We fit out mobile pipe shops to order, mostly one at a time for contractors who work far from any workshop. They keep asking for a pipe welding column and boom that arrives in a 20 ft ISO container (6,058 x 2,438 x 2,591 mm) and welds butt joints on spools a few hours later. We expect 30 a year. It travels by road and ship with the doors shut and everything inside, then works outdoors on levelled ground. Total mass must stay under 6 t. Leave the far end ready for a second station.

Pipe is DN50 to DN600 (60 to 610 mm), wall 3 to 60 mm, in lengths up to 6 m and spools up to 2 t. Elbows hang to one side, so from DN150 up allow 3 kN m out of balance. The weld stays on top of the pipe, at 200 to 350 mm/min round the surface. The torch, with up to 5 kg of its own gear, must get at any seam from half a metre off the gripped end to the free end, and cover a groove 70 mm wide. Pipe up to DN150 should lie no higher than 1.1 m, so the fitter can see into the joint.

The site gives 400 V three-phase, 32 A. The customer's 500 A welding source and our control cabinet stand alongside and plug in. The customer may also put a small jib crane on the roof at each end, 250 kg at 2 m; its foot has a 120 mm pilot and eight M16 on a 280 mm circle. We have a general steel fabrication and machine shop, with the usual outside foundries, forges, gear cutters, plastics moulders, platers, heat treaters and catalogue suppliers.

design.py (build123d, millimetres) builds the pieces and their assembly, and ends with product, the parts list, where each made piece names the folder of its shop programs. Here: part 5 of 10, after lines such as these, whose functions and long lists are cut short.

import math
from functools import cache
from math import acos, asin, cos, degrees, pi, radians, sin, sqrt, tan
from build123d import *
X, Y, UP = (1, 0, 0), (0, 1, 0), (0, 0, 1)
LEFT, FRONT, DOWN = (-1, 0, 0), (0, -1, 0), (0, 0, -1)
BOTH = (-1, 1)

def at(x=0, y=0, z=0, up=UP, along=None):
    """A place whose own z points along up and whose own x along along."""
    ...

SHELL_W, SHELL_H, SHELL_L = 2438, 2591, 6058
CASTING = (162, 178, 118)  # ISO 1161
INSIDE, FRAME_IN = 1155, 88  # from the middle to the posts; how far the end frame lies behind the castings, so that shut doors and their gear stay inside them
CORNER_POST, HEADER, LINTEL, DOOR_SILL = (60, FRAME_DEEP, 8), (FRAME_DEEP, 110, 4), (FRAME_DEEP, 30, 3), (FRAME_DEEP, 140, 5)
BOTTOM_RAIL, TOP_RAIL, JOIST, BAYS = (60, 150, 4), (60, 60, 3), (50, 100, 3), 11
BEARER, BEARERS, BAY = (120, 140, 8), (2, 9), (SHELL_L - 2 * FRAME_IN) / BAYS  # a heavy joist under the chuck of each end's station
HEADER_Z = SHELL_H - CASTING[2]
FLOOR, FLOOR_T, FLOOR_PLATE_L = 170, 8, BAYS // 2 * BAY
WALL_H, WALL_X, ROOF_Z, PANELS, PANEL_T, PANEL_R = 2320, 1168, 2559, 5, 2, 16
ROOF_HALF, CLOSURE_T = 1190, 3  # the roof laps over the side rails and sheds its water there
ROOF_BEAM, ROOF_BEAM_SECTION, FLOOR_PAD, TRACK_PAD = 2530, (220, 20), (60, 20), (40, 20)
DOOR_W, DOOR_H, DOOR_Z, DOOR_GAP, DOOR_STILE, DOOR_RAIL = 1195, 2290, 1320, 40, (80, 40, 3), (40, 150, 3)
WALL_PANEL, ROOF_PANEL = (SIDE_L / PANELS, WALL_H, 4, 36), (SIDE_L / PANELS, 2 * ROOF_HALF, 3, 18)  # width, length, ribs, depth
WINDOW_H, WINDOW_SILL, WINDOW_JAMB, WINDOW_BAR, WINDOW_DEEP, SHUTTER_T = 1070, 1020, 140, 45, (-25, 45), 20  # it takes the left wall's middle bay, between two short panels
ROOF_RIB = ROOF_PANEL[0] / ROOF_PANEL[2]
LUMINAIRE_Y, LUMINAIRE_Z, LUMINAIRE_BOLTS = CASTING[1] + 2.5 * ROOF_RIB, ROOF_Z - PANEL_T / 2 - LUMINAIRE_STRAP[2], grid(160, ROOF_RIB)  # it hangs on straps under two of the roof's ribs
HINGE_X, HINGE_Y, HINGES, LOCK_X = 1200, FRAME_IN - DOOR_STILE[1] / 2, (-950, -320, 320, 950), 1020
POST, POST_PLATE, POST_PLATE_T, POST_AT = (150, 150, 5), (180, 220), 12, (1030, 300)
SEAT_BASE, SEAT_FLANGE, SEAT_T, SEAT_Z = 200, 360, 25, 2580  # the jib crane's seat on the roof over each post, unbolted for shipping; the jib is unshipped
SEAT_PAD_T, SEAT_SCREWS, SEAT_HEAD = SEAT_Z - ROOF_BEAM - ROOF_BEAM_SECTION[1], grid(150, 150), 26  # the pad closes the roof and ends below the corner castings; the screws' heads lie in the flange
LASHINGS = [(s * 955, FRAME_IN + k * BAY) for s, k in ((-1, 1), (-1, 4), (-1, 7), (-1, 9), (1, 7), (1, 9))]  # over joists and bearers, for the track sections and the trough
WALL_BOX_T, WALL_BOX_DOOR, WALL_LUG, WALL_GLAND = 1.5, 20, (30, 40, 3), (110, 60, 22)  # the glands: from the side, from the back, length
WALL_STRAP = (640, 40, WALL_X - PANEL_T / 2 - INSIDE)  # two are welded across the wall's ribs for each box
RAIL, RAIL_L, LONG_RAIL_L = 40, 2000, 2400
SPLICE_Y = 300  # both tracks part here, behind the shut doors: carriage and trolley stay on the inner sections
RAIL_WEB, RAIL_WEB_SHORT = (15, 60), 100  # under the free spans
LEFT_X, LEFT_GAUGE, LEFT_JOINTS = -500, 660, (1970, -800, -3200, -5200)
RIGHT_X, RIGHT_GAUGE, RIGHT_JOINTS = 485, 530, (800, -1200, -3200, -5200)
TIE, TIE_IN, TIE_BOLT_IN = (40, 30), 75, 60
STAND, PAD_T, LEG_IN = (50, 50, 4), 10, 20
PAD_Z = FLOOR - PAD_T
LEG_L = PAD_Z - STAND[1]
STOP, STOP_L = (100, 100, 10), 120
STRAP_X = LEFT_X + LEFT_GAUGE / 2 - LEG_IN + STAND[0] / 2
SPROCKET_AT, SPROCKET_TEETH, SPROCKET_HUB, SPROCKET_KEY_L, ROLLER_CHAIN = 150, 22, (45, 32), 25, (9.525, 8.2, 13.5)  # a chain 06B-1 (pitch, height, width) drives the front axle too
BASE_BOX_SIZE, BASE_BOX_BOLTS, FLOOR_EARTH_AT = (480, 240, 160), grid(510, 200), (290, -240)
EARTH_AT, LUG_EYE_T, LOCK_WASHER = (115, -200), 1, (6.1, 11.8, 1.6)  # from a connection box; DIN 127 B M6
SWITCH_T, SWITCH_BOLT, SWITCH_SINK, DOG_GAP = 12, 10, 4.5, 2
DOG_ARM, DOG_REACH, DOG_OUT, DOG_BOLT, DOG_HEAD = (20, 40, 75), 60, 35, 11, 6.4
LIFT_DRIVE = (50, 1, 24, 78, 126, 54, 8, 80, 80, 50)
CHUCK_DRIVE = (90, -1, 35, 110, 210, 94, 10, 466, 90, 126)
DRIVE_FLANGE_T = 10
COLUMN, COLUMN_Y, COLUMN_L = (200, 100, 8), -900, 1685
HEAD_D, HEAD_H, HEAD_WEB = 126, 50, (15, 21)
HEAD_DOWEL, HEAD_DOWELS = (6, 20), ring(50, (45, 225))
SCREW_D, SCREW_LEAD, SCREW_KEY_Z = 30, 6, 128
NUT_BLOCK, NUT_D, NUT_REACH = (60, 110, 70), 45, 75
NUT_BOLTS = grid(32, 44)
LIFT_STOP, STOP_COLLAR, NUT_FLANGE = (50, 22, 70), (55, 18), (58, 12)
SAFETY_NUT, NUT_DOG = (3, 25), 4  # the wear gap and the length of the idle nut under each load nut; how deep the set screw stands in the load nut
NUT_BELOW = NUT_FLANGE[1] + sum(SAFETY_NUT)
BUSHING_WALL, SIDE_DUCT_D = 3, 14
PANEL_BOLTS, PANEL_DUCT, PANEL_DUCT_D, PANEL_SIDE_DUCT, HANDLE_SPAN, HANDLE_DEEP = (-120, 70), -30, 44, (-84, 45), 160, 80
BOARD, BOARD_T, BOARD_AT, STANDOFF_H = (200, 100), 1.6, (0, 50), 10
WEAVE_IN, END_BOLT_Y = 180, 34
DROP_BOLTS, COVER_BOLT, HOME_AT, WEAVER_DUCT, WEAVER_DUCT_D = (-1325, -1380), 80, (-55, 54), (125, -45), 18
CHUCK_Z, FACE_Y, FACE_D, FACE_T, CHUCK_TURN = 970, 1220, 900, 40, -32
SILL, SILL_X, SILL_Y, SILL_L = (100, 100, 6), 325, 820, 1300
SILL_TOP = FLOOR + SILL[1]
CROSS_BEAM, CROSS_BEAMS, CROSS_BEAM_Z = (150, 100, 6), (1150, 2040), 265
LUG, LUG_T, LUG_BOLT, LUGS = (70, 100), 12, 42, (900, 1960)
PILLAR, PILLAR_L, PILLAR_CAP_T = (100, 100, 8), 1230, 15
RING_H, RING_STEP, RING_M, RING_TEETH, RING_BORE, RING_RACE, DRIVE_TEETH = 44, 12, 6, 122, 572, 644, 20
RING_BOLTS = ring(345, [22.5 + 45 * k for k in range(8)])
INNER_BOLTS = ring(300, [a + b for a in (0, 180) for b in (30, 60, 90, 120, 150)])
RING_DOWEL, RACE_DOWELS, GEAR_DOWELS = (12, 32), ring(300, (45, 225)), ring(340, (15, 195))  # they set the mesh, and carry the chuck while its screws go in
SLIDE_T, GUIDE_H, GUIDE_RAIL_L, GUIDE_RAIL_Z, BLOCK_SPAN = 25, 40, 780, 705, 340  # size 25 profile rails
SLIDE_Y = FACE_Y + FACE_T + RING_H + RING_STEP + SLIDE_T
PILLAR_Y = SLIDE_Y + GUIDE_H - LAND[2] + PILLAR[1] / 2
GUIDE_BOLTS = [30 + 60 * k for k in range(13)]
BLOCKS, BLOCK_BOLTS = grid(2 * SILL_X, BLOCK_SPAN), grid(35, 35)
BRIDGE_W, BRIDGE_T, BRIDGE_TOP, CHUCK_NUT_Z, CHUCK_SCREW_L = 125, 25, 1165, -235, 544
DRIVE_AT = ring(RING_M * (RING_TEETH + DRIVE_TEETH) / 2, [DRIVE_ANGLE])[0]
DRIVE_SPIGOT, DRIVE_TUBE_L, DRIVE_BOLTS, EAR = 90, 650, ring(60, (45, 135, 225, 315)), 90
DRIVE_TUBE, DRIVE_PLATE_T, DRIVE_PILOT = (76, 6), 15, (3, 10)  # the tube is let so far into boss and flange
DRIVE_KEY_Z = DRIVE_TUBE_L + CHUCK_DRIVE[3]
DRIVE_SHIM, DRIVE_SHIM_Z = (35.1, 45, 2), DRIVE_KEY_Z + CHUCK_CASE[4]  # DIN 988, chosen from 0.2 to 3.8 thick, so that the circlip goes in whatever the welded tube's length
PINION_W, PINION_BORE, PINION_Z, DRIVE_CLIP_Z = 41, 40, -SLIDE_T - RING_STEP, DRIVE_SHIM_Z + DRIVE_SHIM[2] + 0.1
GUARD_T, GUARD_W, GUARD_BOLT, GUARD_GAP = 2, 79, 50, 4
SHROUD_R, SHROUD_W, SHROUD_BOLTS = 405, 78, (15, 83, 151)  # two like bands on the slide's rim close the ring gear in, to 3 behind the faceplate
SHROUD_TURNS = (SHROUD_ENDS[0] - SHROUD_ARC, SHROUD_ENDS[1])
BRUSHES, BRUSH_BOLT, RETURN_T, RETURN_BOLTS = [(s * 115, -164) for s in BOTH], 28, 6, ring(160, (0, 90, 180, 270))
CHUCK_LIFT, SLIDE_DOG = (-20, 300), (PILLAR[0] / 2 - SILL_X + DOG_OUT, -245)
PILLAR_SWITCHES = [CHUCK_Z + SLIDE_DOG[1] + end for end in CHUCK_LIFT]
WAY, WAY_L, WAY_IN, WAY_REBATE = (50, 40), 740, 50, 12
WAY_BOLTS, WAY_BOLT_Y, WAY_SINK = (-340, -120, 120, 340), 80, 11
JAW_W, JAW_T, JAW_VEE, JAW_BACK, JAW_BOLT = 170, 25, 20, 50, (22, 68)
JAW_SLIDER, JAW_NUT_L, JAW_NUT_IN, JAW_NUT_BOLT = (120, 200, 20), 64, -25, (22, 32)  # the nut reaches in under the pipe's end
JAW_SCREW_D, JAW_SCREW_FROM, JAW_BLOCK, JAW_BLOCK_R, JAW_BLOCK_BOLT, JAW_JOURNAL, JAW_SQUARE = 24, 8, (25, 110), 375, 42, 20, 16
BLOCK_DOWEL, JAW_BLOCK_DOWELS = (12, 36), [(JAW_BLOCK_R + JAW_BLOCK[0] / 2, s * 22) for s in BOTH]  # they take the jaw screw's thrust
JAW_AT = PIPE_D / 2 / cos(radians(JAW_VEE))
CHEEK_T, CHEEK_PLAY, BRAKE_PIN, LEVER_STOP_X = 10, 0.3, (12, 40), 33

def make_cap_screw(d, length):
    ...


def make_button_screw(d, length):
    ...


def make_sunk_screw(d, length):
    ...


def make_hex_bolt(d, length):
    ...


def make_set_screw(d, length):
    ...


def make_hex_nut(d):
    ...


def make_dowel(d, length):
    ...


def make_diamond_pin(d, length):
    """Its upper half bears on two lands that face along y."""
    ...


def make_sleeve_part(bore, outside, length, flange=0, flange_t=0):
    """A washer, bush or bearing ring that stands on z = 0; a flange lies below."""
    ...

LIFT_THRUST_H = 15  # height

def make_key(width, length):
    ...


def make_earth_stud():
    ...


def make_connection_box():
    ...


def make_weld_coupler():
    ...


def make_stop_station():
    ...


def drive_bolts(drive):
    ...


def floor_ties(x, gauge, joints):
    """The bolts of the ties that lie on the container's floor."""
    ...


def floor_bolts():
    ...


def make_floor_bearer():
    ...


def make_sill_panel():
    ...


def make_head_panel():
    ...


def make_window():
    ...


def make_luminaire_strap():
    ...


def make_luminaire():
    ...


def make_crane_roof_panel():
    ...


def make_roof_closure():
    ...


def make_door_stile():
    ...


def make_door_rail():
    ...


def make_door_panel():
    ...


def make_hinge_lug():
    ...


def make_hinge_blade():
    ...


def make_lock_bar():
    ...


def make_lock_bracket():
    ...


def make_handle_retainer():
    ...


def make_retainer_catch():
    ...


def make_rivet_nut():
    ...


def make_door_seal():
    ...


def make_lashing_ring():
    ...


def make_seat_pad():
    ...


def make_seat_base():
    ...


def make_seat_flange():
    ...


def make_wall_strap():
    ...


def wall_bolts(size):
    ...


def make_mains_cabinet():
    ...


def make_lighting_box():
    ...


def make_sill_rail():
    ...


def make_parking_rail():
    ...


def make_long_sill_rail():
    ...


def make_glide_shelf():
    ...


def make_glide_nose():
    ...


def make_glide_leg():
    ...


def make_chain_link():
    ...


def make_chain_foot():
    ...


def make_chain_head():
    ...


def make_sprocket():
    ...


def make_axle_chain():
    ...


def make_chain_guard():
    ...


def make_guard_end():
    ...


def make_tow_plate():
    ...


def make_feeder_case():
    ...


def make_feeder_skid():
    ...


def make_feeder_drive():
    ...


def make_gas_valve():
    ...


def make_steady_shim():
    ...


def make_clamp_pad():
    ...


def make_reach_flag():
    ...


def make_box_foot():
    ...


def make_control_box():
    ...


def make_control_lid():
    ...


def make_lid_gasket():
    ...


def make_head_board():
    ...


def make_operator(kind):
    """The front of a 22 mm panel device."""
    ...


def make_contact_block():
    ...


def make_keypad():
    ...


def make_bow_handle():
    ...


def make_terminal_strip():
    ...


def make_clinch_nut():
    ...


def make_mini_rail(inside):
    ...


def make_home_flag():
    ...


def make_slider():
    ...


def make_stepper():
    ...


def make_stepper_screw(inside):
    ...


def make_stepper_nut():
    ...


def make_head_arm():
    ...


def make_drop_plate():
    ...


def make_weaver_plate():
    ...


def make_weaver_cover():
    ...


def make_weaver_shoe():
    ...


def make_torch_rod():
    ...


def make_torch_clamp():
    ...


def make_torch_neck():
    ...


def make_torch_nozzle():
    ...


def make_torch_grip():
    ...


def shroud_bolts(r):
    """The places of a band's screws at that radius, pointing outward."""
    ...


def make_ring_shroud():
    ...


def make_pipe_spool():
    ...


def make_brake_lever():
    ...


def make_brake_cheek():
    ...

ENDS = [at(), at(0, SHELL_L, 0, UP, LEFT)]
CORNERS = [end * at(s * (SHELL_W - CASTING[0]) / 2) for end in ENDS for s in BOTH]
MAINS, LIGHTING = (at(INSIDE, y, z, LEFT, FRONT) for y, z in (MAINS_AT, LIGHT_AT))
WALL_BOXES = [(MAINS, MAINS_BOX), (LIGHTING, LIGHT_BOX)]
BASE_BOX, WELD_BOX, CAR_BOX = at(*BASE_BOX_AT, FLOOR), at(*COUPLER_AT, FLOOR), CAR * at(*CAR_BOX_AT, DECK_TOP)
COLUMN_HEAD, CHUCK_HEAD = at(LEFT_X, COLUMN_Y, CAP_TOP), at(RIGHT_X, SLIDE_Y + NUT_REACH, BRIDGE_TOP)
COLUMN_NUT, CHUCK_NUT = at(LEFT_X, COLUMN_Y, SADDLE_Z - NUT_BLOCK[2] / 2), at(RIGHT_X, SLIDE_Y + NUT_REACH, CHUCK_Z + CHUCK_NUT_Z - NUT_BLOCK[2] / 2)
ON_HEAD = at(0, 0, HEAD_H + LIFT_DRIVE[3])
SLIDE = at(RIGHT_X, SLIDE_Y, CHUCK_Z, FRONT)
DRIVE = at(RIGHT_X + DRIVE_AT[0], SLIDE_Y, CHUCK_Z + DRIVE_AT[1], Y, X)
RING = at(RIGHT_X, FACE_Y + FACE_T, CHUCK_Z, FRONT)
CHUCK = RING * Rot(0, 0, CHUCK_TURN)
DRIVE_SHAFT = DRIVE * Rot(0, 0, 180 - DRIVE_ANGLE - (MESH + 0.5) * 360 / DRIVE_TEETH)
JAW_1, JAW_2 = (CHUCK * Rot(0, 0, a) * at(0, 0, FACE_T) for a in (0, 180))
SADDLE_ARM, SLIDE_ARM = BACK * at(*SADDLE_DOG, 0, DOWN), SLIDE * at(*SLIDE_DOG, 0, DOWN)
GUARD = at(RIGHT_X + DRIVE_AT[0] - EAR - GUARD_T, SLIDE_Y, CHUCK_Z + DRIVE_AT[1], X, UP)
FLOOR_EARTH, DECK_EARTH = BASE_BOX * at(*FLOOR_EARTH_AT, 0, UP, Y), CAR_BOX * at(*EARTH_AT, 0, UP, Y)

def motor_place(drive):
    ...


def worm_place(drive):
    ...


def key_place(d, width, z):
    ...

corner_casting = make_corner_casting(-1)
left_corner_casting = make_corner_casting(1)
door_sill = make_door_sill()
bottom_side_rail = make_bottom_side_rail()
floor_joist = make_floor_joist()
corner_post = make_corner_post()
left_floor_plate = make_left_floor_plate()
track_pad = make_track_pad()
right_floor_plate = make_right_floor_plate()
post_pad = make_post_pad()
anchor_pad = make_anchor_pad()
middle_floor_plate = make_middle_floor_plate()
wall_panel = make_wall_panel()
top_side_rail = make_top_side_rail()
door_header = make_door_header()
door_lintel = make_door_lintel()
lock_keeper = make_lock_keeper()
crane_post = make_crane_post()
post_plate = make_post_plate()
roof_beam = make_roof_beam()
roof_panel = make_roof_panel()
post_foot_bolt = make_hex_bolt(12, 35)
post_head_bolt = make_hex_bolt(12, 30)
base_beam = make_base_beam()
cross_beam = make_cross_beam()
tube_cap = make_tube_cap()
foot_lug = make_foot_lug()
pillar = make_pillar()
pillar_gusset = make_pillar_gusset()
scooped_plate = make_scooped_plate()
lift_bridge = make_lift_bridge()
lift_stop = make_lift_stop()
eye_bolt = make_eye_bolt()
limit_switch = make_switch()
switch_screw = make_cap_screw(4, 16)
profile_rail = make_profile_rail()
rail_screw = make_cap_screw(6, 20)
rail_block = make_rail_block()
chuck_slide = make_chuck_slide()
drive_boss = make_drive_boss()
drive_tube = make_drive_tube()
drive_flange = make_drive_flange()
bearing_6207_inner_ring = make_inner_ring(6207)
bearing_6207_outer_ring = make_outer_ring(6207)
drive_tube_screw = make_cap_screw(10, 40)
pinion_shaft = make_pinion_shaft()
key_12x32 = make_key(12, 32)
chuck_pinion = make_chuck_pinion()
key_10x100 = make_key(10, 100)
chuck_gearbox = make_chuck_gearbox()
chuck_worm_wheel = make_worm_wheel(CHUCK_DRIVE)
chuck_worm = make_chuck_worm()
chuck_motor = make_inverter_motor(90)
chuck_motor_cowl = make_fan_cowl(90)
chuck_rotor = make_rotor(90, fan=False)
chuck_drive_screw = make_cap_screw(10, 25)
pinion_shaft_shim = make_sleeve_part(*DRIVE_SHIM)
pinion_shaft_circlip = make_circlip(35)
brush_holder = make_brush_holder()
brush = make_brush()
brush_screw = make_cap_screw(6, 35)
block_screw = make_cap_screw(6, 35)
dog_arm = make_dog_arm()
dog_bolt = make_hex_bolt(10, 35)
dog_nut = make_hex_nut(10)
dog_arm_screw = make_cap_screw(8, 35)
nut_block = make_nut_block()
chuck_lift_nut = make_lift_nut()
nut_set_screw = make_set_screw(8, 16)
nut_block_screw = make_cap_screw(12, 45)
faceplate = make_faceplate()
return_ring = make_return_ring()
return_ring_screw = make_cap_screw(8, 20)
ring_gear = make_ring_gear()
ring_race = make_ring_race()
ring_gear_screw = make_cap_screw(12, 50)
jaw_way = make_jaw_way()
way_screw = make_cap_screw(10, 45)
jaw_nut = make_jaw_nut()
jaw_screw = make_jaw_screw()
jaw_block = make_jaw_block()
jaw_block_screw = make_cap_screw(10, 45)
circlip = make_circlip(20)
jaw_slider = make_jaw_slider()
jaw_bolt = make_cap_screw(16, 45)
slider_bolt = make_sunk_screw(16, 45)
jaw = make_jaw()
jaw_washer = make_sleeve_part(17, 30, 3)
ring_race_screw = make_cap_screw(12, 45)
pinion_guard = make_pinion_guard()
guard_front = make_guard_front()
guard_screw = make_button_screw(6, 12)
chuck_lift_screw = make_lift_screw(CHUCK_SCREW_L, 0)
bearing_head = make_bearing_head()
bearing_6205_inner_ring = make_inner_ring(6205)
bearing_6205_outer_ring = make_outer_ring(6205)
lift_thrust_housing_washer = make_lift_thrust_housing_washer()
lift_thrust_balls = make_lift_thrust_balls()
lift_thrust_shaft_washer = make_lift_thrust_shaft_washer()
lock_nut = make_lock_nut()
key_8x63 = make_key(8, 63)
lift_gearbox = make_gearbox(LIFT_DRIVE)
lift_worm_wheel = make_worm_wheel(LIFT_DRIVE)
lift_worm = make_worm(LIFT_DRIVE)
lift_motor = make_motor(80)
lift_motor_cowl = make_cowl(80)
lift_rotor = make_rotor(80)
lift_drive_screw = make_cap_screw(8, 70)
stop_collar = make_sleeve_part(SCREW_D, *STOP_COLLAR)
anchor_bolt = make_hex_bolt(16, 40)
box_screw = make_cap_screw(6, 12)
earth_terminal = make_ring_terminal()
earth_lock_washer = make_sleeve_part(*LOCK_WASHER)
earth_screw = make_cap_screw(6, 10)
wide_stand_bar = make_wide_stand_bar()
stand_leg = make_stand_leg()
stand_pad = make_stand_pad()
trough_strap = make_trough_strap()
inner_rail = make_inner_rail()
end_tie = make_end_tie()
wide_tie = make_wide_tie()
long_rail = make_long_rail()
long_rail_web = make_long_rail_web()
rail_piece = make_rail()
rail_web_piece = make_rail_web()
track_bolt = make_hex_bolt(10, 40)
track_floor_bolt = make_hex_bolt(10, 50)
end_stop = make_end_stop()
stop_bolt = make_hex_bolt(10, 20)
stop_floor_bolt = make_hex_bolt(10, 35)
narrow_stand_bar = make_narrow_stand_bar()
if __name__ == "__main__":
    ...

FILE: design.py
    slider = make_slider()
    nut_screw = make_cap_screw(3, 10)
    slider_screw = make_cap_screw(3, 25)
    slide_end_screw = make_cap_screw(5, 16)
    hanger_screw = make_cap_screw(8, 16)
    head_arm = make_head_arm()
    arm_screw = make_cap_screw(5, 20)
    weaver_plate = make_weaver_plate()
    drop_plate = make_drop_plate()
    drop_screw = make_sunk_screw(5, 20)
    weaver_grommet = make_sleeve_part(WEAVER_DUCT_D - 2 * BUSHING_WALL, WEAVER_DUCT_D + 0.4, 10, WEAVER_DUCT_D + 6, 2)
    weave_rail = make_mini_rail(WEAVE_IN)
    weave_stepper = make_stepper()
    weave_screw = make_stepper_screw(WEAVE_IN)
    weave_nut = make_stepper_nut()
    home_flag = make_home_flag()
    flag_screw = make_cap_screw(4, 10)
    weaver_shoe = make_weaver_shoe()
    torch_rod = make_torch_rod()
    shoe_set_screw = make_set_screw(8, 20)
    torch_clamp = make_torch_clamp()
    clamp_set_screw = make_set_screw(8, 12)
    shoe_screw = make_cap_screw(5, 25)
    weaver_cover = make_weaver_cover()
    cover_screw = make_button_screw(4, 8)
    torch_neck = make_torch_neck()
    torch_grip = make_torch_grip()
    clamp_screw = make_cap_screw(5, 30)
    torch_nozzle = make_torch_nozzle()
    control_box = make_control_box()
    standoff = make_sleeve_part(3, 4.2, STANDOFF_H)
    clinch_nut = make_clinch_nut()
    earth_stud = make_earth_stud()
    earth_nut = make_hex_nut(6)
    bow_handle = make_bow_handle()
    handle_screw = make_cap_screw(5, 10)
    box_foot = make_box_foot()
    control_box_screw = make_hex_bolt(8, 16)
    duct_bushing = make_sleeve_part(PANEL_DUCT_D - 2 * BUSHING_WALL, PANEL_DUCT_D + 0.4, 16, PANEL_DUCT_D + 6, 2)
    side_bushing = make_sleeve_part(SIDE_DUCT_D - 2 * BUSHING_WALL, SIDE_DUCT_D + 0.4, 5, 18, 2)
    head_board = make_head_board()
    board_screw = make_cap_screw(3, 10)
    terminal_strip = make_terminal_strip()
    control_lid = make_control_lid()
    pilot_lamp = make_operator("lamp")
    speed_knob = make_operator("knob")
    width_knob = make_operator("knob")
    selector = make_operator("knob")
    start_button = make_operator("button")
    stop_button = make_operator("button")
    emergency_stop = make_operator("stop")
    lamp_holder = make_contact_block()
    potentiometer = make_contact_block()
    contact_block = make_contact_block()
    keypad = make_keypad()
    feeder_case = make_feeder_case()
    feeder_skid = make_feeder_skid()
    feeder_drive = make_feeder_drive()
    gas_valve = make_gas_valve()
    deck_screw = make_cap_screw(8, 20)
    chain_foot = make_chain_foot()
    chain_bracket_screw = make_cap_screw(5, 14)
    chain_head = make_chain_head()
    tow_plate = make_tow_plate()
    chain_link = make_chain_link()
    door_panel = make_door_panel()
    door_rail = make_door_rail()
    door_stile = make_door_stile()
    lock_bar = make_lock_bar()
    hinge_blade = make_hinge_blade()
    hinge_lug = make_hinge_lug()
    floor_bearer = make_floor_bearer()
    roof_closure = make_roof_closure()
    lock_bracket = make_lock_bracket()
    door_seal = make_door_seal()
    sill_rail = make_sill_rail()
    parking_rail = make_parking_rail()
    long_sill_rail = make_long_sill_rail()
    connection_box = make_connection_box()
    weld_coupler = make_weld_coupler()
    stop_station = make_stop_station()
    glide_shelf = make_glide_shelf()
    glide_nose = make_glide_nose()
    glide_leg = make_glide_leg()
    ring_shroud = make_ring_shroud()
    steady_shim = make_steady_shim()
    ring_dowel = make_dowel(*RING_DOWEL)
    diamond_pin = make_diamond_pin(*RING_DOWEL)
    block_dowel = make_dowel(*BLOCK_DOWEL)
    head_dowel = make_dowel(*HEAD_DOWEL)
    brake_cheek = make_brake_cheek()
    brake_lever = make_brake_lever()
    sprocket = make_sprocket()
    axle_chain = make_axle_chain()
    clamp_pad = make_clamp_pad()
    reach_flag = make_reach_flag()
    lid_gasket = make_lid_gasket()
    brake_pin = make_dowel(*BRAKE_PIN)
    key_8x25 = make_key(8, SPROCKET_KEY_L)
    sprocket_set_screw = make_set_screw(6, 8)
    sill_panel = make_sill_panel()
    head_panel = make_head_panel()
    window = make_window()
    luminaire_strap = make_luminaire_strap()
    luminaire = make_luminaire()
    luminaire_screw = make_cap_screw(5, 8)
    chain_guard = make_chain_guard()
    guard_end = make_guard_end()
    lock_bolt = make_hex_bolt(8, 20)
    rivet_nut = make_rivet_nut()
    handle_retainer = make_handle_retainer()
    retainer_catch = make_retainer_catch()
    crane_roof_panel = make_crane_roof_panel()
    lashing_ring = make_lashing_ring()
    seat_pad = make_seat_pad()
    seat_screw = make_cap_screw(16, 45)
    seat_base = make_seat_base()
    seat_flange = make_seat_flange()
    wall_strap = make_wall_strap()
    mains_cabinet = make_mains_cabinet()
    lighting_box = make_lighting_box()
    wall_box_bolt = make_hex_bolt(8, 20)
    pipe_spool = make_pipe_spool()

    assembly = Compound(children=[
        *[p * at(0, 0, CASTING[2], DOWN, LEFT) * corner_casting for p in CORNERS[::2]],  # Corner casting
        ENDS[0] * at(0, FRAME_IN + DOOR_SILL[0] / 2, FLOOR - FLOOR_T - DOOR_SILL[1] / 2) * door_sill,  # Door sill-1
        *[p * at(0, 0, CASTING[2], DOWN, LEFT) * left_corner_casting for p in CORNERS[1::2]],  # Left corner casting

        *[at(s * (INSIDE + BOTTOM_RAIL[0] / 2), SHELL_L / 2, FLOOR - BOTTOM_RAIL[1] / 2) * bottom_side_rail for s in BOTH],  # Bottom side rail
        ENDS[1] * at(0, FRAME_IN + DOOR_SILL[0] / 2, FLOOR - FLOOR_T - DOOR_SILL[1] / 2) * door_sill,  # Door sill-2
        *[at(0, FRAME_IN + k * BAY, FLOOR - FLOOR_T - JOIST[1] / 2) * floor_joist for k in range(1, BAYS) if k not in BEARERS],  # Floor joist
        *[at(0, FRAME_IN + k * BAY, FLOOR - FLOOR_T - BEARER[1] / 2) * floor_bearer for k in BEARERS],  # Floor bearer
        *[end * at(s * (INSIDE + CORNER_POST[0] / 2), FRAME_IN + CORNER_POST[1] / 2, SHELL_H / 2) * corner_post for end in ENDS for s in BOTH],  # Corner post
        ENDS[0] * at(0, 0, FLOOR - FLOOR_T) * left_floor_plate,  # Left floor plate-1
        *[ENDS[0] * at(x, y, FLOOR - FLOOR_T, DOWN) * track_pad for x, y in floor_bolts()[10] if x < 0],  # Track pad
        ENDS[0] * at(0, 0, FLOOR - FLOOR_T) * right_floor_plate,  # Right floor plate-1
        ENDS[0] * at(*POST_AT, FLOOR - FLOOR_T, DOWN) * post_pad,  # Post pad-1
        *[ENDS[0] * at(x, y, FLOOR - FLOOR_T, DOWN) * anchor_pad for x, y in floor_bolts()[16]],  # Anchor pad
        *[ENDS[0] * at(x, y, FLOOR - FLOOR_T, DOWN) * track_pad for x, y in floor_bolts()[10] if x > 0],  # Track pad
        ENDS[1] * at(0, 0, FLOOR - FLOOR_T) * left_floor_plate,  # Left floor plate-2
        *[ENDS[1] * at(x, y, FLOOR - FLOOR_T, DOWN) * track_pad for x, y in floor_bolts()[10] if x < 0],  # Track pad
        ENDS[1] * at(0, 0, FLOOR - FLOOR_T) * right_floor_plate,  # Right floor plate-2
        ENDS[1] * at(*POST_AT, FLOOR - FLOOR_T, DOWN) * post_pad,  # Post pad-2
        *[ENDS[1] * at(x, y, FLOOR - FLOOR_T, DOWN) * anchor_pad for x, y in floor_bolts()[16]],  # Anchor pad
        *[ENDS[1] * at(x, y, FLOOR - FLOOR_T, DOWN) * track_pad for x, y in floor_bolts()[10] if x > 0],  # Track pad
        ENDS[0] * at(0, FLOOR_PLATE_L, FLOOR - FLOOR_T) * middle_floor_plate,  # Middle floor plate-1
        ENDS[1] * at(0, FLOOR_PLATE_L, FLOOR - FLOOR_T) * middle_floor_plate,  # Middle floor plate-2
        *[at(x, y, FLOOR) * lashing_ring for x, y in LASHINGS],  # Lashing ring
        *[ENDS[0] * at(WALL_X, CASTING[1] + k * WALL_PANEL[0], FLOOR, X) * wall_panel for k in range(PANELS)],  # Wall panel
        *[ENDS[1] * at(WALL_X, CASTING[1] + k * WALL_PANEL[0], FLOOR, X) * wall_panel for k in range(PANELS) if k != PANELS // 2],  # Wall panel
        ENDS[1] * at(WALL_X, (SHELL_L - WALL_PANEL[0]) / 2, FLOOR, X) * sill_panel,  # Sill panel-1
        ENDS[1] * at(WALL_X, (SHELL_L - WALL_PANEL[0]) / 2, FLOOR + WINDOW_SILL + WINDOW_H, X) * head_panel,  # Head panel-1
        ENDS[1] * at(WALL_X, SHELL_L / 2, FLOOR + WINDOW_SILL, X) * window,  # Window-1
        *[p * at(0, 0, HEADER_Z) * corner_casting for p in CORNERS[1::2]],  # Corner casting
        *[p * at(0, 0, HEADER_Z) * left_corner_casting for p in CORNERS[::2]],  # Left corner casting
        *[at(s * (INSIDE + TOP_RAIL[0] / 2), SHELL_L / 2, FLOOR + WALL_H + TOP_RAIL[1] / 2) * top_side_rail for s in BOTH],  # Top side rail
        *[end * at(0, FRAME_IN + HEADER[0] / 2, HEADER_Z + HEADER[1] / 2) * door_header for end in ENDS],  # Door header
        *[end * at(0, FRAME_IN + LINTEL[0] / 2, HEADER_Z - LINTEL[1] / 2) * door_lintel for end in ENDS],  # Door lintel
        *[ENDS[0] * at(s * (HINGE_X - LOCK_X), FRAME_IN, DOOR_Z + k * (DOOR_H / 2 + 30), (0, 0, -s), (-s, 0, 0)) * lock_keeper for k in BOTH for s in BOTH],  # Lock keeper
        *[ENDS[1] * at(s * (HINGE_X - LOCK_X), FRAME_IN, DOOR_Z + k * (DOOR_H / 2 + 30), (0, 0, -s), (-s, 0, 0)) * lock_keeper for k in BOTH for s in BOTH],  # Lock keeper
        ENDS[0] * at(*POST_AT, (FLOOR + ROOF_BEAM) / 2) * crane_post,  # Crane post-1
        *[ENDS[0] * at(*POST_AT, z + s * POST_PLATE_T, (0, 0, -s)) * post_plate for z, s in ((FLOOR, 1), (ROOF_BEAM, -1))],  # Post plate
        ENDS[1] * at(*POST_AT, (FLOOR + ROOF_BEAM) / 2) * crane_post,  # Crane post-2
        *[ENDS[1] * at(*POST_AT, z + s * POST_PLATE_T, (0, 0, -s)) * post_plate for z, s in ((FLOOR, 1), (ROOF_BEAM, -1))],  # Post plate
        ENDS[0] * at(0, POST_AT[1], ROOF_BEAM) * roof_beam,  # Roof beam-1
        ENDS[1] * at(0, POST_AT[1], ROOF_BEAM) * roof_beam,  # Roof beam-2
        *[at(x, CASTING[1] + k * ROOF_PANEL[0], ROOF_Z, X) * roof_closure for k in range(PANELS) for x in (-WALL_X - CLOSURE_T, WALL_X)],  # Roof closure
        *[at(ROOF_HALF, CASTING[1] + k * ROOF_PANEL[0], ROOF_Z, UP, Y) * roof_panel for k in range(1, PANELS - 1)],  # Roof panel
        *[end * at(ROOF_HALF, CASTING[1], ROOF_Z, UP, Y) * crane_roof_panel for end in ENDS],  # Crane roof panel
        *[end * at(*POST_AT, SEAT_Z - SEAT_PAD_T) * seat_pad for end in ENDS],  # Crane seat pad
        *[end * at(*POST_AT, SEAT_Z) * seat_base for end in ENDS],  # Crane seat base
        *[end * at(*POST_AT, SEAT_Z + SEAT_T) * seat_flange for end in ENDS],  # Crane seat flange
        *[end * at(POST_AT[0] + x, POST_AT[1] + y, SEAT_Z + SEAT_T) * seat_screw for end in ENDS for x, y in SEAT_SCREWS],  # Crane seat screw
        *[p * at(0, y, -WALL_STRAP[2]) * wall_strap for p, size in WALL_BOXES for _, y in wall_bolts(size)[:2]],  # Wall strap
        MAINS * mains_cabinet,  # Mains cabinet-1
        LIGHTING * lighting_box,  # Lighting box-1
        *[p * at(x, y, WALL_LUG[2]) * wall_box_bolt for p, size in WALL_BOXES for x, y in wall_bolts(size)],  # Wall box bolt
        *[at(0, LUMINAIRE_Y + s * ROOF_RIB / 2, LUMINAIRE_Z) * luminaire_strap for s in BOTH],  # Luminaire strap
        at(0, LUMINAIRE_Y, LUMINAIRE_Z) * luminaire,  # Luminaire-1
        *[at(x, LUMINAIRE_Y + y, LUMINAIRE_Z - 2, DOWN) * luminaire_screw for x, y in LUMINAIRE_BOLTS],  # Luminaire screw
        *[end * at(x, y, FLOOR + POST_PLATE_T, UP) * post_foot_bolt for end in ENDS for x, y in floor_bolts()[12]],  # Post foot bolt
        *[end * at(x, y, ROOF_BEAM - POST_PLATE_T, DOWN) * post_head_bolt for end in ENDS for x, y in floor_bolts()[12]],  # Post head bolt
        *[at(RIGHT_X + s * SILL_X, SILL_Y, FLOOR + SILL[1] / 2) * base_beam for s in BOTH],  # Base beam
        *[at(RIGHT_X, y, CROSS_BEAM_Z) * cross_beam for y in CROSS_BEAMS],  # Cross beam
        *[at(RIGHT_X + s * SILL_X, SILL_Y, FLOOR + SILL[1] / 2, FRONT) * tube_cap for s in BOTH],  # Tube cap
        *[at(RIGHT_X + s * (SILL_X + SILL[0] / 2), y, FLOOR, UP, (s, 0, 0)) * foot_lug for s in BOTH for y in LUGS],  # Foot lug
        *[at(RIGHT_X + s * SILL_X, PILLAR_Y, SILL_TOP) * pillar for s in BOTH],  # Pillar
        *[at(RIGHT_X + s * SILL_X, PILLAR_Y, SILL_TOP + PILLAR_L) * tube_cap for s in BOTH],  # Tube cap
        *[at(RIGHT_X + s * SILL_X - 6 * k, PILLAR_Y + k * PILLAR[1] / 2, SILL_TOP, (k, 0, 0), (0, k, 0)) * pillar_gusset for s in BOTH for k in BOTH],  # Pillar gusset
        at(RIGHT_X, PILLAR_Y - 15, SILL_TOP + 215, FRONT) * scooped_plate,  # Scooped plate-1
        CHUCK_HEAD * at(0, 0, -BRIDGE_T) * lift_bridge,  # Lift bridge-1
        CHUCK_HEAD * at(0, COLUMN[1] / 2 - COLUMN[2], -BRIDGE_T - LIFT_STOP[2]) * lift_stop,  # Lift stop-1
        *[at(RIGHT_X + s * SILL_X, PILLAR_Y, SILL_TOP + PILLAR_L + PILLAR_CAP_T) * Rot(0, 0, 90) * eye_bolt for s in BOTH],  # Eye bolt
        *[at(RIGHT_X - SILL_X + PILLAR[0] / 2, SLIDE_Y + DOG_REACH, z, X, UP) * limit_switch for z in PILLAR_SWITCHES],  # Limit switch
        *[at(RIGHT_X - SILL_X + PILLAR[0] / 2, SLIDE_Y + DOG_REACH, z, X, UP) * at(k * SWITCH_BOLT, 0, SWITCH_T - SWITCH_SINK) * switch_screw for z in PILLAR_SWITCHES for k in BOTH],  # Switch screw
        *[at(RIGHT_X + s * SILL_X, SLIDE_Y + GUIDE_H, GUIDE_RAIL_Z, FRONT, UP) * profile_rail for s in BOTH],  # Profile rail
        *[at(RIGHT_X + s * SILL_X, SLIDE_Y + GUIDE_H - 13, GUIDE_RAIL_Z + z, FRONT) * rail_screw for s in BOTH for z in GUIDE_BOLTS],  # Rail screw
        *[at(RIGHT_X + x, SLIDE_Y + GUIDE_H, CHUCK_Z + z, FRONT, UP) * rail_block for x, z in BLOCKS],  # Rail block
        SLIDE * chuck_slide,  # Chuck slide-1
        DRIVE * drive_boss,  # Drive boss-1
        DRIVE * at(0, 0, DRIVE_PLATE_T - DRIVE_PILOT[0]) * drive_tube,  # Drive tube-1
        DRIVE * at(0, 0, DRIVE_TUBE_L - DRIVE_PLATE_T) * drive_flange,  # Drive flange-1
        DRIVE * at(0, 0, -24) * bearing_6207_inner_ring,  # Bearing 6207 inner ring-1
        DRIVE * at(0, 0, -24) * bearing_6207_outer_ring,  # Bearing 6207 outer ring-1
        *[SLIDE * at(DRIVE_AT[0] + x, DRIVE_AT[1] + y, SLIDE_T) * drive_tube_screw for x, y in DRIVE_BOLTS],  # Drive tube screw
        DRIVE_SHAFT * pinion_shaft,  # Pinion shaft-1
        DRIVE_SHAFT * key_place(PINION_BORE, 12, PINION_Z - PINION_W / 2) * key_12x32,  # Key 12x32-1
        DRIVE_SHAFT * at(0, 0, PINION_Z - PINION_W) * chuck_pinion,  # Chuck pinion-1
        DRIVE_SHAFT * key_place(35, 10, DRIVE_KEY_Z) * key_10x100,  # Key 10x100-1
        DRIVE * at(0, 0, DRIVE_KEY_Z) * chuck_gearbox,  # Chuck gearbox-1
        DRIVE_SHAFT * at(0, 0, DRIVE_KEY_Z) * chuck_worm_wheel,  # Chuck worm wheel-1
        DRIVE * at(0, 0, DRIVE_KEY_Z) * worm_place(CHUCK_DRIVE) * chuck_worm,  # Chuck worm-1
        DRIVE * at(0, 0, DRIVE_KEY_Z) * motor_place(CHUCK_DRIVE) * chuck_motor,  # Chuck motor-1
        DRIVE * at(0, 0, DRIVE_KEY_Z) * motor_place(CHUCK_DRIVE) * chuck_motor_cowl,  # Chuck motor cowl-1
        DRIVE * at(0, 0, DRIVE_KEY_Z) * motor_place(CHUCK_DRIVE) * chuck_rotor,  # Chuck rotor-1
        *[DRIVE * at(x, y, DRIVE_TUBE_L + DRIVE_FLANGE_T) * chuck_drive_screw for x, y in drive_bolts(CHUCK_DRIVE)],  # Chuck drive screw
        DRIVE_SHAFT * at(0, 0, DRIVE_SHIM_Z) * pinion_shaft_shim,  # Pinion shaft shim-1
        DRIVE_SHAFT * at(0, 0, DRIVE_CLIP_Z + 0.05) * pinion_shaft_circlip,  # Pinion shaft circlip-1
        *[SLIDE * at(x, y, SLIDE_T) * brush_holder for x, y in BRUSHES],  # Brush holder
        *[SLIDE * at(x, y, SLIDE_T) * brush for x, y in BRUSHES],  # Brush
        *[SLIDE * at(x, y + s * BRUSH_BOLT, 0, DOWN) * brush_screw for x, y in BRUSHES for s in BOTH],  # Brush screw
        *[SLIDE * at(a + x, b + y, SLIDE_T) * block_screw for a, b in BLOCKS for x, y in BLOCK_BOLTS],  # Block screw
        SLIDE_ARM * dog_arm,  # Dog arm-1
        SLIDE_ARM * at(SWITCH_T + DOG_GAP + DOG_HEAD - DOG_OUT, 0, DOG_REACH, LEFT) * dog_bolt,  # Dog bolt-1
        SLIDE_ARM * at(DOG_ARM[0] / 2, 0, DOG_REACH, X) * dog_nut,  # Dog nut-1
        *[SLIDE_ARM * at(0, s * DOG_BOLT, -SLIDE_T, DOWN) * dog_arm_screw for s in BOTH],  # Dog arm screw
        CHUCK_NUT * nut_block,  # Nut block-1
        CHUCK_NUT * chuck_lift_nut,  # Chuck lift nut-1
        CHUCK_NUT * at(0, NUT_D / 2 - NUT_DOG + 16, NUT_BLOCK[2] / 2, Y) * nut_set_screw,  # Nut set screw-1
        *[SLIDE * at(x, CHUCK_NUT_Z + y, SLIDE_T) * nut_block_screw for x, y in NUT_BOLTS],  # Nut block screw
        CHUCK * faceplate,  # Faceplate-1
        CHUCK * at(0, 0, -RETURN_T) * return_ring,  # Return ring-1
        *[CHUCK * at(x, y, -RETURN_T, DOWN) * return_ring_screw for x, y in RETURN_BOLTS],  # Return ring screw
        CHUCK * ring_gear,  # Ring gear-1
        RING * ring_race,  # Ring race-1
        *[CHUCK * at(x, y, 13 - RING_H, DOWN) * ring_gear_screw for x, y in RING_BOLTS],  # Ring gear screw
        *[p * jaw_way for p in (JAW_1, JAW_2)],  # Jaw way
        *[p * at(x, WAY_BOLT_Y, WAY[1] - WAY_SINK) * way_screw for p in (JAW_1, JAW_2) for x in WAY_BOLTS],  # Way screw
        JAW_1 * at(JAW_AT + JAW_NUT_IN) * jaw_nut,  # Jaw nut-1
        JAW_1 * at(0, 0, WAY[1] / 2, X) * jaw_screw,  # Jaw screw-1
        JAW_1 * at(JAW_BLOCK_R) * jaw_block,  # Jaw block-1
        *[JAW_1 * at(JAW_BLOCK_R + JAW_BLOCK[0] / 2, s * JAW_BLOCK_BOLT, WAY[1] - WAY_SINK) * jaw_block_screw for s in BOTH],  # Jaw block screw
        JAW_1 * at(JAW_BLOCK_R + JAW_BLOCK[0] + 0.15, 0, WAY[1] / 2, X) * circlip,  # Circlip-1
        JAW_1 * at(JAW_AT, 0, WAY[1] + 0.1) * jaw_slider,  # Jaw slider-1
        *[JAW_1 * at(JAW_AT + JAW_NUT_BOLT[0], s * JAW_NUT_BOLT[1], WAY[1] + 0.1 + JAW_SLIDER[2]) * slider_bolt for s in BOTH],  # Jaw slider bolt
        JAW_1 * at(JAW_AT, 0, WAY[1] + 0.1 + JAW_SLIDER[2]) * jaw,  # Jaw-1
        *[JAW_1 * at(JAW_AT + JAW_BOLT[0], s * JAW_BOLT[1], WAY[1] + 0.1 + JAW_SLIDER[2] + JAW_T) * jaw_washer for s in BOTH],  # Jaw washer
        *[JAW_1 * at(JAW_AT + JAW_BOLT[0], s * JAW_BOLT[1], WAY[1] + 0.1 + JAW_SLIDER[2] + JAW_T + 3) * jaw_bolt for s in BOTH],  # Jaw bolt
        JAW_2 * at(JAW_AT + JAW_NUT_IN) * jaw_nut,  # Jaw nut-2
        JAW_2 * at(0, 0, WAY[1] / 2, X) * jaw_screw,  # Jaw screw-2
        JAW_2 * at(JAW_BLOCK_R) * jaw_block,  # Jaw block-2
        *[JAW_2 * at(JAW_BLOCK_R + JAW_BLOCK[0] / 2, s * JAW_BLOCK_BOLT, WAY[1] - WAY_SINK) * jaw_block_screw for s in BOTH],  # Jaw block screw
        JAW_2 * at(JAW_BLOCK_R + JAW_BLOCK[0] + 0.15, 0, WAY[1] / 2, X) * circlip,  # Circlip-2
        JAW_2 * at(JAW_AT, 0, WAY[1] + 0.1) * jaw_slider,  # Jaw slider-2
        *[JAW_2 * at(JAW_AT + JAW_NUT_BOLT[0], s * JAW_NUT_BOLT[1], WAY[1] + 0.1 + JAW_SLIDER[2]) * slider_bolt for s in BOTH],  # Jaw slider bolt
        JAW_2 * at(JAW_AT, 0, WAY[1] + 0.1 + JAW_SLIDER[2]) * jaw,  # Jaw-2
        *[JAW_2 * at(JAW_AT + JAW_BOLT[0], s * JAW_BOLT[1], WAY[1] + 0.1 + JAW_SLIDER[2] + JAW_T) * jaw_washer for s in BOTH],  # Jaw washer
        *[JAW_2 * at(JAW_AT + JAW_BOLT[0], s * JAW_BOLT[1], WAY[1] + 0.1 + JAW_SLIDER[2] + JAW_T + 3) * jaw_bolt for s in BOTH],  # Jaw bolt
        *[SLIDE * at(x, y, 0, DOWN) * ring_race_screw for x, y in INNER_BOLTS],  # Ring race screw
        GUARD * pinion_guard,  # Pinion guard-1
        GUARD * at(0, GUARD_W, 0, Y, UP) * guard_front,  # Guard front-1
        *[GUARD * at(s * GUARD_BOLT, SLIDE_T / 2, 0, DOWN) * guard_screw for s in BOTH],  # Guard screw
        *[SLIDE * Rot(0, 0, a) * ring_shroud for a in SHROUD_TURNS],  # Ring shroud
        *[SLIDE * Rot(0, 0, a) * p * guard_screw for a in SHROUD_TURNS for p in shroud_bolts(SHROUD_R + GUARD_T)],  # Guard screw
        SLIDE * at(*RACE_DOWELS[0], SLIDE_T - RING_DOWEL[1] / 2) * ring_dowel,  # Ring dowel-1
        CHUCK * at(*GEAR_DOWELS[0], -RING_DOWEL[1] / 2) * ring_dowel,  # Ring dowel-2
        SLIDE * at(*RACE_DOWELS[1], SLIDE_T - RING_DOWEL[1] / 2, UP, (*RACE_DOWELS[1], 0)) * diamond_pin,  # Diamond pin-1
        CHUCK * at(*GEAR_DOWELS[1], RING_DOWEL[1] / 2, DOWN, (*GEAR_DOWELS[1], 0)) * diamond_pin,  # Diamond pin-2
        *[p * at(x, y, FACE_T - BLOCK_DOWEL[1] / 2) * block_dowel for p in (CHUCK, CHUCK * Rot(0, 0, 180)) for x, y in JAW_BLOCK_DOWELS],  # Block dowel
        *[p * at(x, y, -HEAD_DOWEL[1] / 2) * head_dowel for p in (CHUCK_HEAD, COLUMN_HEAD) for x, y in HEAD_DOWELS],  # Head dowel
        CHUCK_HEAD * chuck_lift_screw,  # Chuck lift screw-1
        CHUCK_HEAD * bearing_head,  # Bearing head-1
        CHUCK_HEAD * bearing_6205_inner_ring,  # Bearing 6205 inner ring-1
        CHUCK_HEAD * bearing_6205_outer_ring,  # Bearing 6205 outer ring-1
        CHUCK_HEAD * at(0, 0, HEAD_WEB[1]) * lift_thrust_housing_washer,  # Lift thrust housing washer-1
        CHUCK_HEAD * at(0, 0, HEAD_WEB[1]) * lift_thrust_balls,  # Lift thrust balls-1
        CHUCK_HEAD * at(0, 0, HEAD_WEB[1]) * lift_thrust_shaft_washer,  # Lift thrust shaft washer-1
        CHUCK_HEAD * at(0, 0, HEAD_WEB[1] + LIFT_THRUST_H) * lock_nut,  # Lock nut-1
        CHUCK_HEAD * key_place(24, 8, SCREW_KEY_Z) * key_8x63,  # Key 8x63-1
        CHUCK_HEAD * ON_HEAD * lift_gearbox,  # Lift gearbox-1
        CHUCK_HEAD * ON_HEAD * lift_worm_wheel,  # Lift worm wheel-1
        CHUCK_HEAD * ON_HEAD * worm_place(LIFT_DRIVE) * lift_worm,  # Lift worm-1
        CHUCK_HEAD * ON_HEAD * motor_place(LIFT_DRIVE) * lift_motor,  # Lift motor-1
        CHUCK_HEAD * ON_HEAD * motor_place(LIFT_DRIVE) * lift_motor_cowl,  # Lift motor cowl-1
        CHUCK_HEAD * ON_HEAD * motor_place(LIFT_DRIVE) * lift_rotor,  # Lift rotor-1
        *[CHUCK_HEAD * at(x, y, HEAD_H + DRIVE_FLANGE_T) * lift_drive_screw for x, y in drive_bolts(LIFT_DRIVE)],  # Lift drive screw
        CHUCK_NUT * at(0, 0, CHUCK_LIFT[0] - NUT_BELOW - STOP_COLLAR[1]) * stop_collar,  # Stop collar-1
        *[at(x, y, FLOOR + LUG_T) * anchor_bolt for x, y in floor_bolts()[16] if x > 0],  # Anchor bolt
        BASE_BOX * connection_box,  # Connection box-1
        *[BASE_BOX * at(x, y, 4) * box_screw for x, y in BASE_BOX_BOLTS],  # Box screw
        FLOOR_EARTH * earth_terminal,  # Earth terminal-1
        FLOOR_EARTH * at(0, 0, LUG_EYE_T) * earth_lock_washer,  # Earth lock washer-1
        FLOOR_EARTH * at(0, 0, LUG_EYE_T + LOCK_WASHER[2]) * earth_screw,  # Earth screw-1
        at(LEFT_X, LEFT_JOINTS[1], LEG_L + STAND[1] / 2) * wide_stand_bar,  # Wide stand bar-1
        *[at(LEFT_X + s * (LEFT_GAUGE / 2 - LEG_IN), LEFT_JOINTS[1]) * stand_leg for s in BOTH],  # Stand leg
        *[at(LEFT_X + s * LEFT_GAUGE / 2, LEFT_JOINTS[1], PAD_Z, UP, (s, 0, 0)) * stand_pad for s in BOTH],  # Stand pad
        at(STRAP_X, LEFT_JOINTS[1]) * trough_strap,  # Trough strap-1
        at(LEFT_X, LEFT_JOINTS[2], LEG_L + STAND[1] / 2) * wide_stand_bar,  # Wide stand bar-2
        *[at(LEFT_X + s * (LEFT_GAUGE / 2 - LEG_IN), LEFT_JOINTS[2]) * stand_leg for s in BOTH],  # Stand leg
        *[at(LEFT_X + s * LEFT_GAUGE / 2, LEFT_JOINTS[2], PAD_Z, UP, (s, 0, 0)) * stand_pad for s in BOTH],  # Stand pad
        at(STRAP_X, LEFT_JOINTS[2]) * trough_strap,  # Trough strap-2
        at(LEFT_X, LEFT_JOINTS[3], LEG_L + STAND[1] / 2) * wide_stand_bar,  # Wide stand bar-3
        *[at(LEFT_X + s * (LEFT_GAUGE / 2 - LEG_IN), LEFT_JOINTS[3]) * stand_leg for s in BOTH],  # Stand leg
        *[at(LEFT_X + s * LEFT_GAUGE / 2, LEFT_JOINTS[3], PAD_Z, UP, (s, 0, 0)) * stand_pad for s in BOTH],  # Stand pad
        at(STRAP_X, LEFT_JOINTS[3]) * trough_strap,  # Trough strap-3
        *[at(LEFT_X + s * LEFT_GAUGE / 2, SPLICE_Y, FLOOR) * inner_rail for s in BOTH],  # Inner rail
        *[at(LEFT_X + s * LEFT_GAUGE / 2, LEFT_JOINTS[1], FLOOR) * sill_rail for s in BOTH],  # Sill rail
        at(LEFT_X, LEFT_JOINTS[0] - TIE_IN, FLOOR + TIE[1] / 2) * end_tie,  # End tie-1
        *[at(LEFT_X, y, FLOOR + TIE[1] / 2) * wide_tie for y in (SPLICE_Y + TIE_IN, LEFT_JOINTS[1] + TIE_IN)],  # Wide tie
        *[at(LEFT_X + s * LEFT_GAUGE / 2, LEFT_JOINTS[2], FLOOR) * long_rail for s in BOTH],  # Long rail
        *[at(LEFT_X, y, FLOOR + TIE[1] / 2) * wide_tie for y in (LEFT_JOINTS[1] - TIE_IN, (LEFT_JOINTS[1] + LEFT_JOINTS[2]) / 2, LEFT_JOINTS[2] + TIE_IN)],  # Wide tie
        *[at(LEFT_X + s * (LEFT_GAUGE + RAIL - RAIL_WEB[0]) / 2, LEFT_JOINTS[2], FLOOR) * long_rail_web for s in BOTH],  # Long rail web
        *[at(LEFT_X + s * LEFT_GAUGE / 2, LEFT_JOINTS[3], FLOOR) * rail_piece for s in BOTH],  # Rail
        at(LEFT_X, LEFT_JOINTS[3] + TIE_IN, FLOOR + TIE[1] / 2) * end_tie,  # End tie-2
        *[at(LEFT_X, y, FLOOR + TIE[1] / 2) * wide_tie for y in (LEFT_JOINTS[2] - TIE_IN, (LEFT_JOINTS[2] + LEFT_JOINTS[3]) / 2)],  # Wide tie
        *[at(LEFT_X, y, FLOOR + TIE[1] / 2) * wide_tie for y in (SPLICE_Y - TIE_IN, (LEFT_JOINTS[0] + SPLICE_Y) / 2)],  # Wide tie
        *[at(LEFT_X + s * (LEFT_GAUGE + RAIL - RAIL_WEB[0]) / 2, LEFT_JOINTS[3], FLOOR) * rail_web_piece for s in BOTH],  # Rail web
        *[at(LEFT_X + s * (LEFT_GAUGE / 2 - TIE_BOLT_IN), y + k * TIE_IN, FLOOR + TIE[1]) * track_bolt for s in BOTH for y in LEFT_JOINTS[1:] for k in BOTH if y + k * TIE_IN > LEFT_JOINTS[-1]],  # Track bolt
        *[at(x, y, FLOOR + TIE[1]) * track_floor_bolt for x, y in floor_ties(LEFT_X, LEFT_GAUGE, LEFT_JOINTS)],  # Track floor bolt
        *[at(LEFT_X + s * (LEFT_GAUGE - TIE_BOLT_IN) / 2, LEFT_JOINTS[3], FLOOR, UP, LEFT) * end_stop for s in BOTH],  # End stop
        *[at(LEFT_X + s * (LEFT_GAUGE / 2 - k), LEFT_JOINTS[3] - TIE_IN, FLOOR + STOP[2]) * stop_bolt for s in BOTH for k in (0, TIE_BOLT_IN)],  # Stop bolt
        *[at(LEFT_X + s * (LEFT_GAUGE - TIE_BOLT_IN) / 2, LEFT_JOINTS[0], FLOOR, UP, X) * end_stop for s in BOTH],  # End stop
        *[at(LEFT_X + s * (LEFT_GAUGE / 2 - k), LEFT_JOINTS[0] + TIE_IN, FLOOR + STOP[2]) * stop_floor_bolt for s in BOTH for k in (0, TIE_BOLT_IN)],  # Stop floor bolt
        at(RIGHT_X, RIGHT_JOINTS[1], LEG_L + STAND[1] / 2) * narrow_stand_bar,  # Narrow stand bar-1
        *[at(RIGHT_X + s * (RIGHT_GAUGE / 2 - LEG_IN), RIGHT_JOINTS[1]) * stand_leg for s in BOTH],  # Stand leg
        *[at(RIGHT_X + s * RIGHT_GAUGE / 2, RIGHT_JOINTS[1], PAD_Z, UP, (s, 0, 0)) * stand_pad for s in BOTH],  # Stand pad
        at(RIGHT_X, RIGHT_JOINTS[2], LEG_L + STAND[1] / 2) * narrow_stand_bar,  # Narrow stand bar-2
        *[at(RIGHT_X + s * (RIGHT_GAUGE / 2 - LEG_IN), RIGHT_JOINTS[2]) * stand_leg for s in BOTH],  # Stand leg
        *[at(RIGHT_X + s * RIGHT_GAUGE / 2, RIGHT_JOINTS[2], PAD_Z, UP, (s, 0, 0)) * stand_pad for s in BOTH],  # Stand pad
        at(RIGHT_X, RIGHT_JOINTS[3], LEG_L + STAND[1] / 2) * narrow_stand_bar,  # Narrow stand bar-3
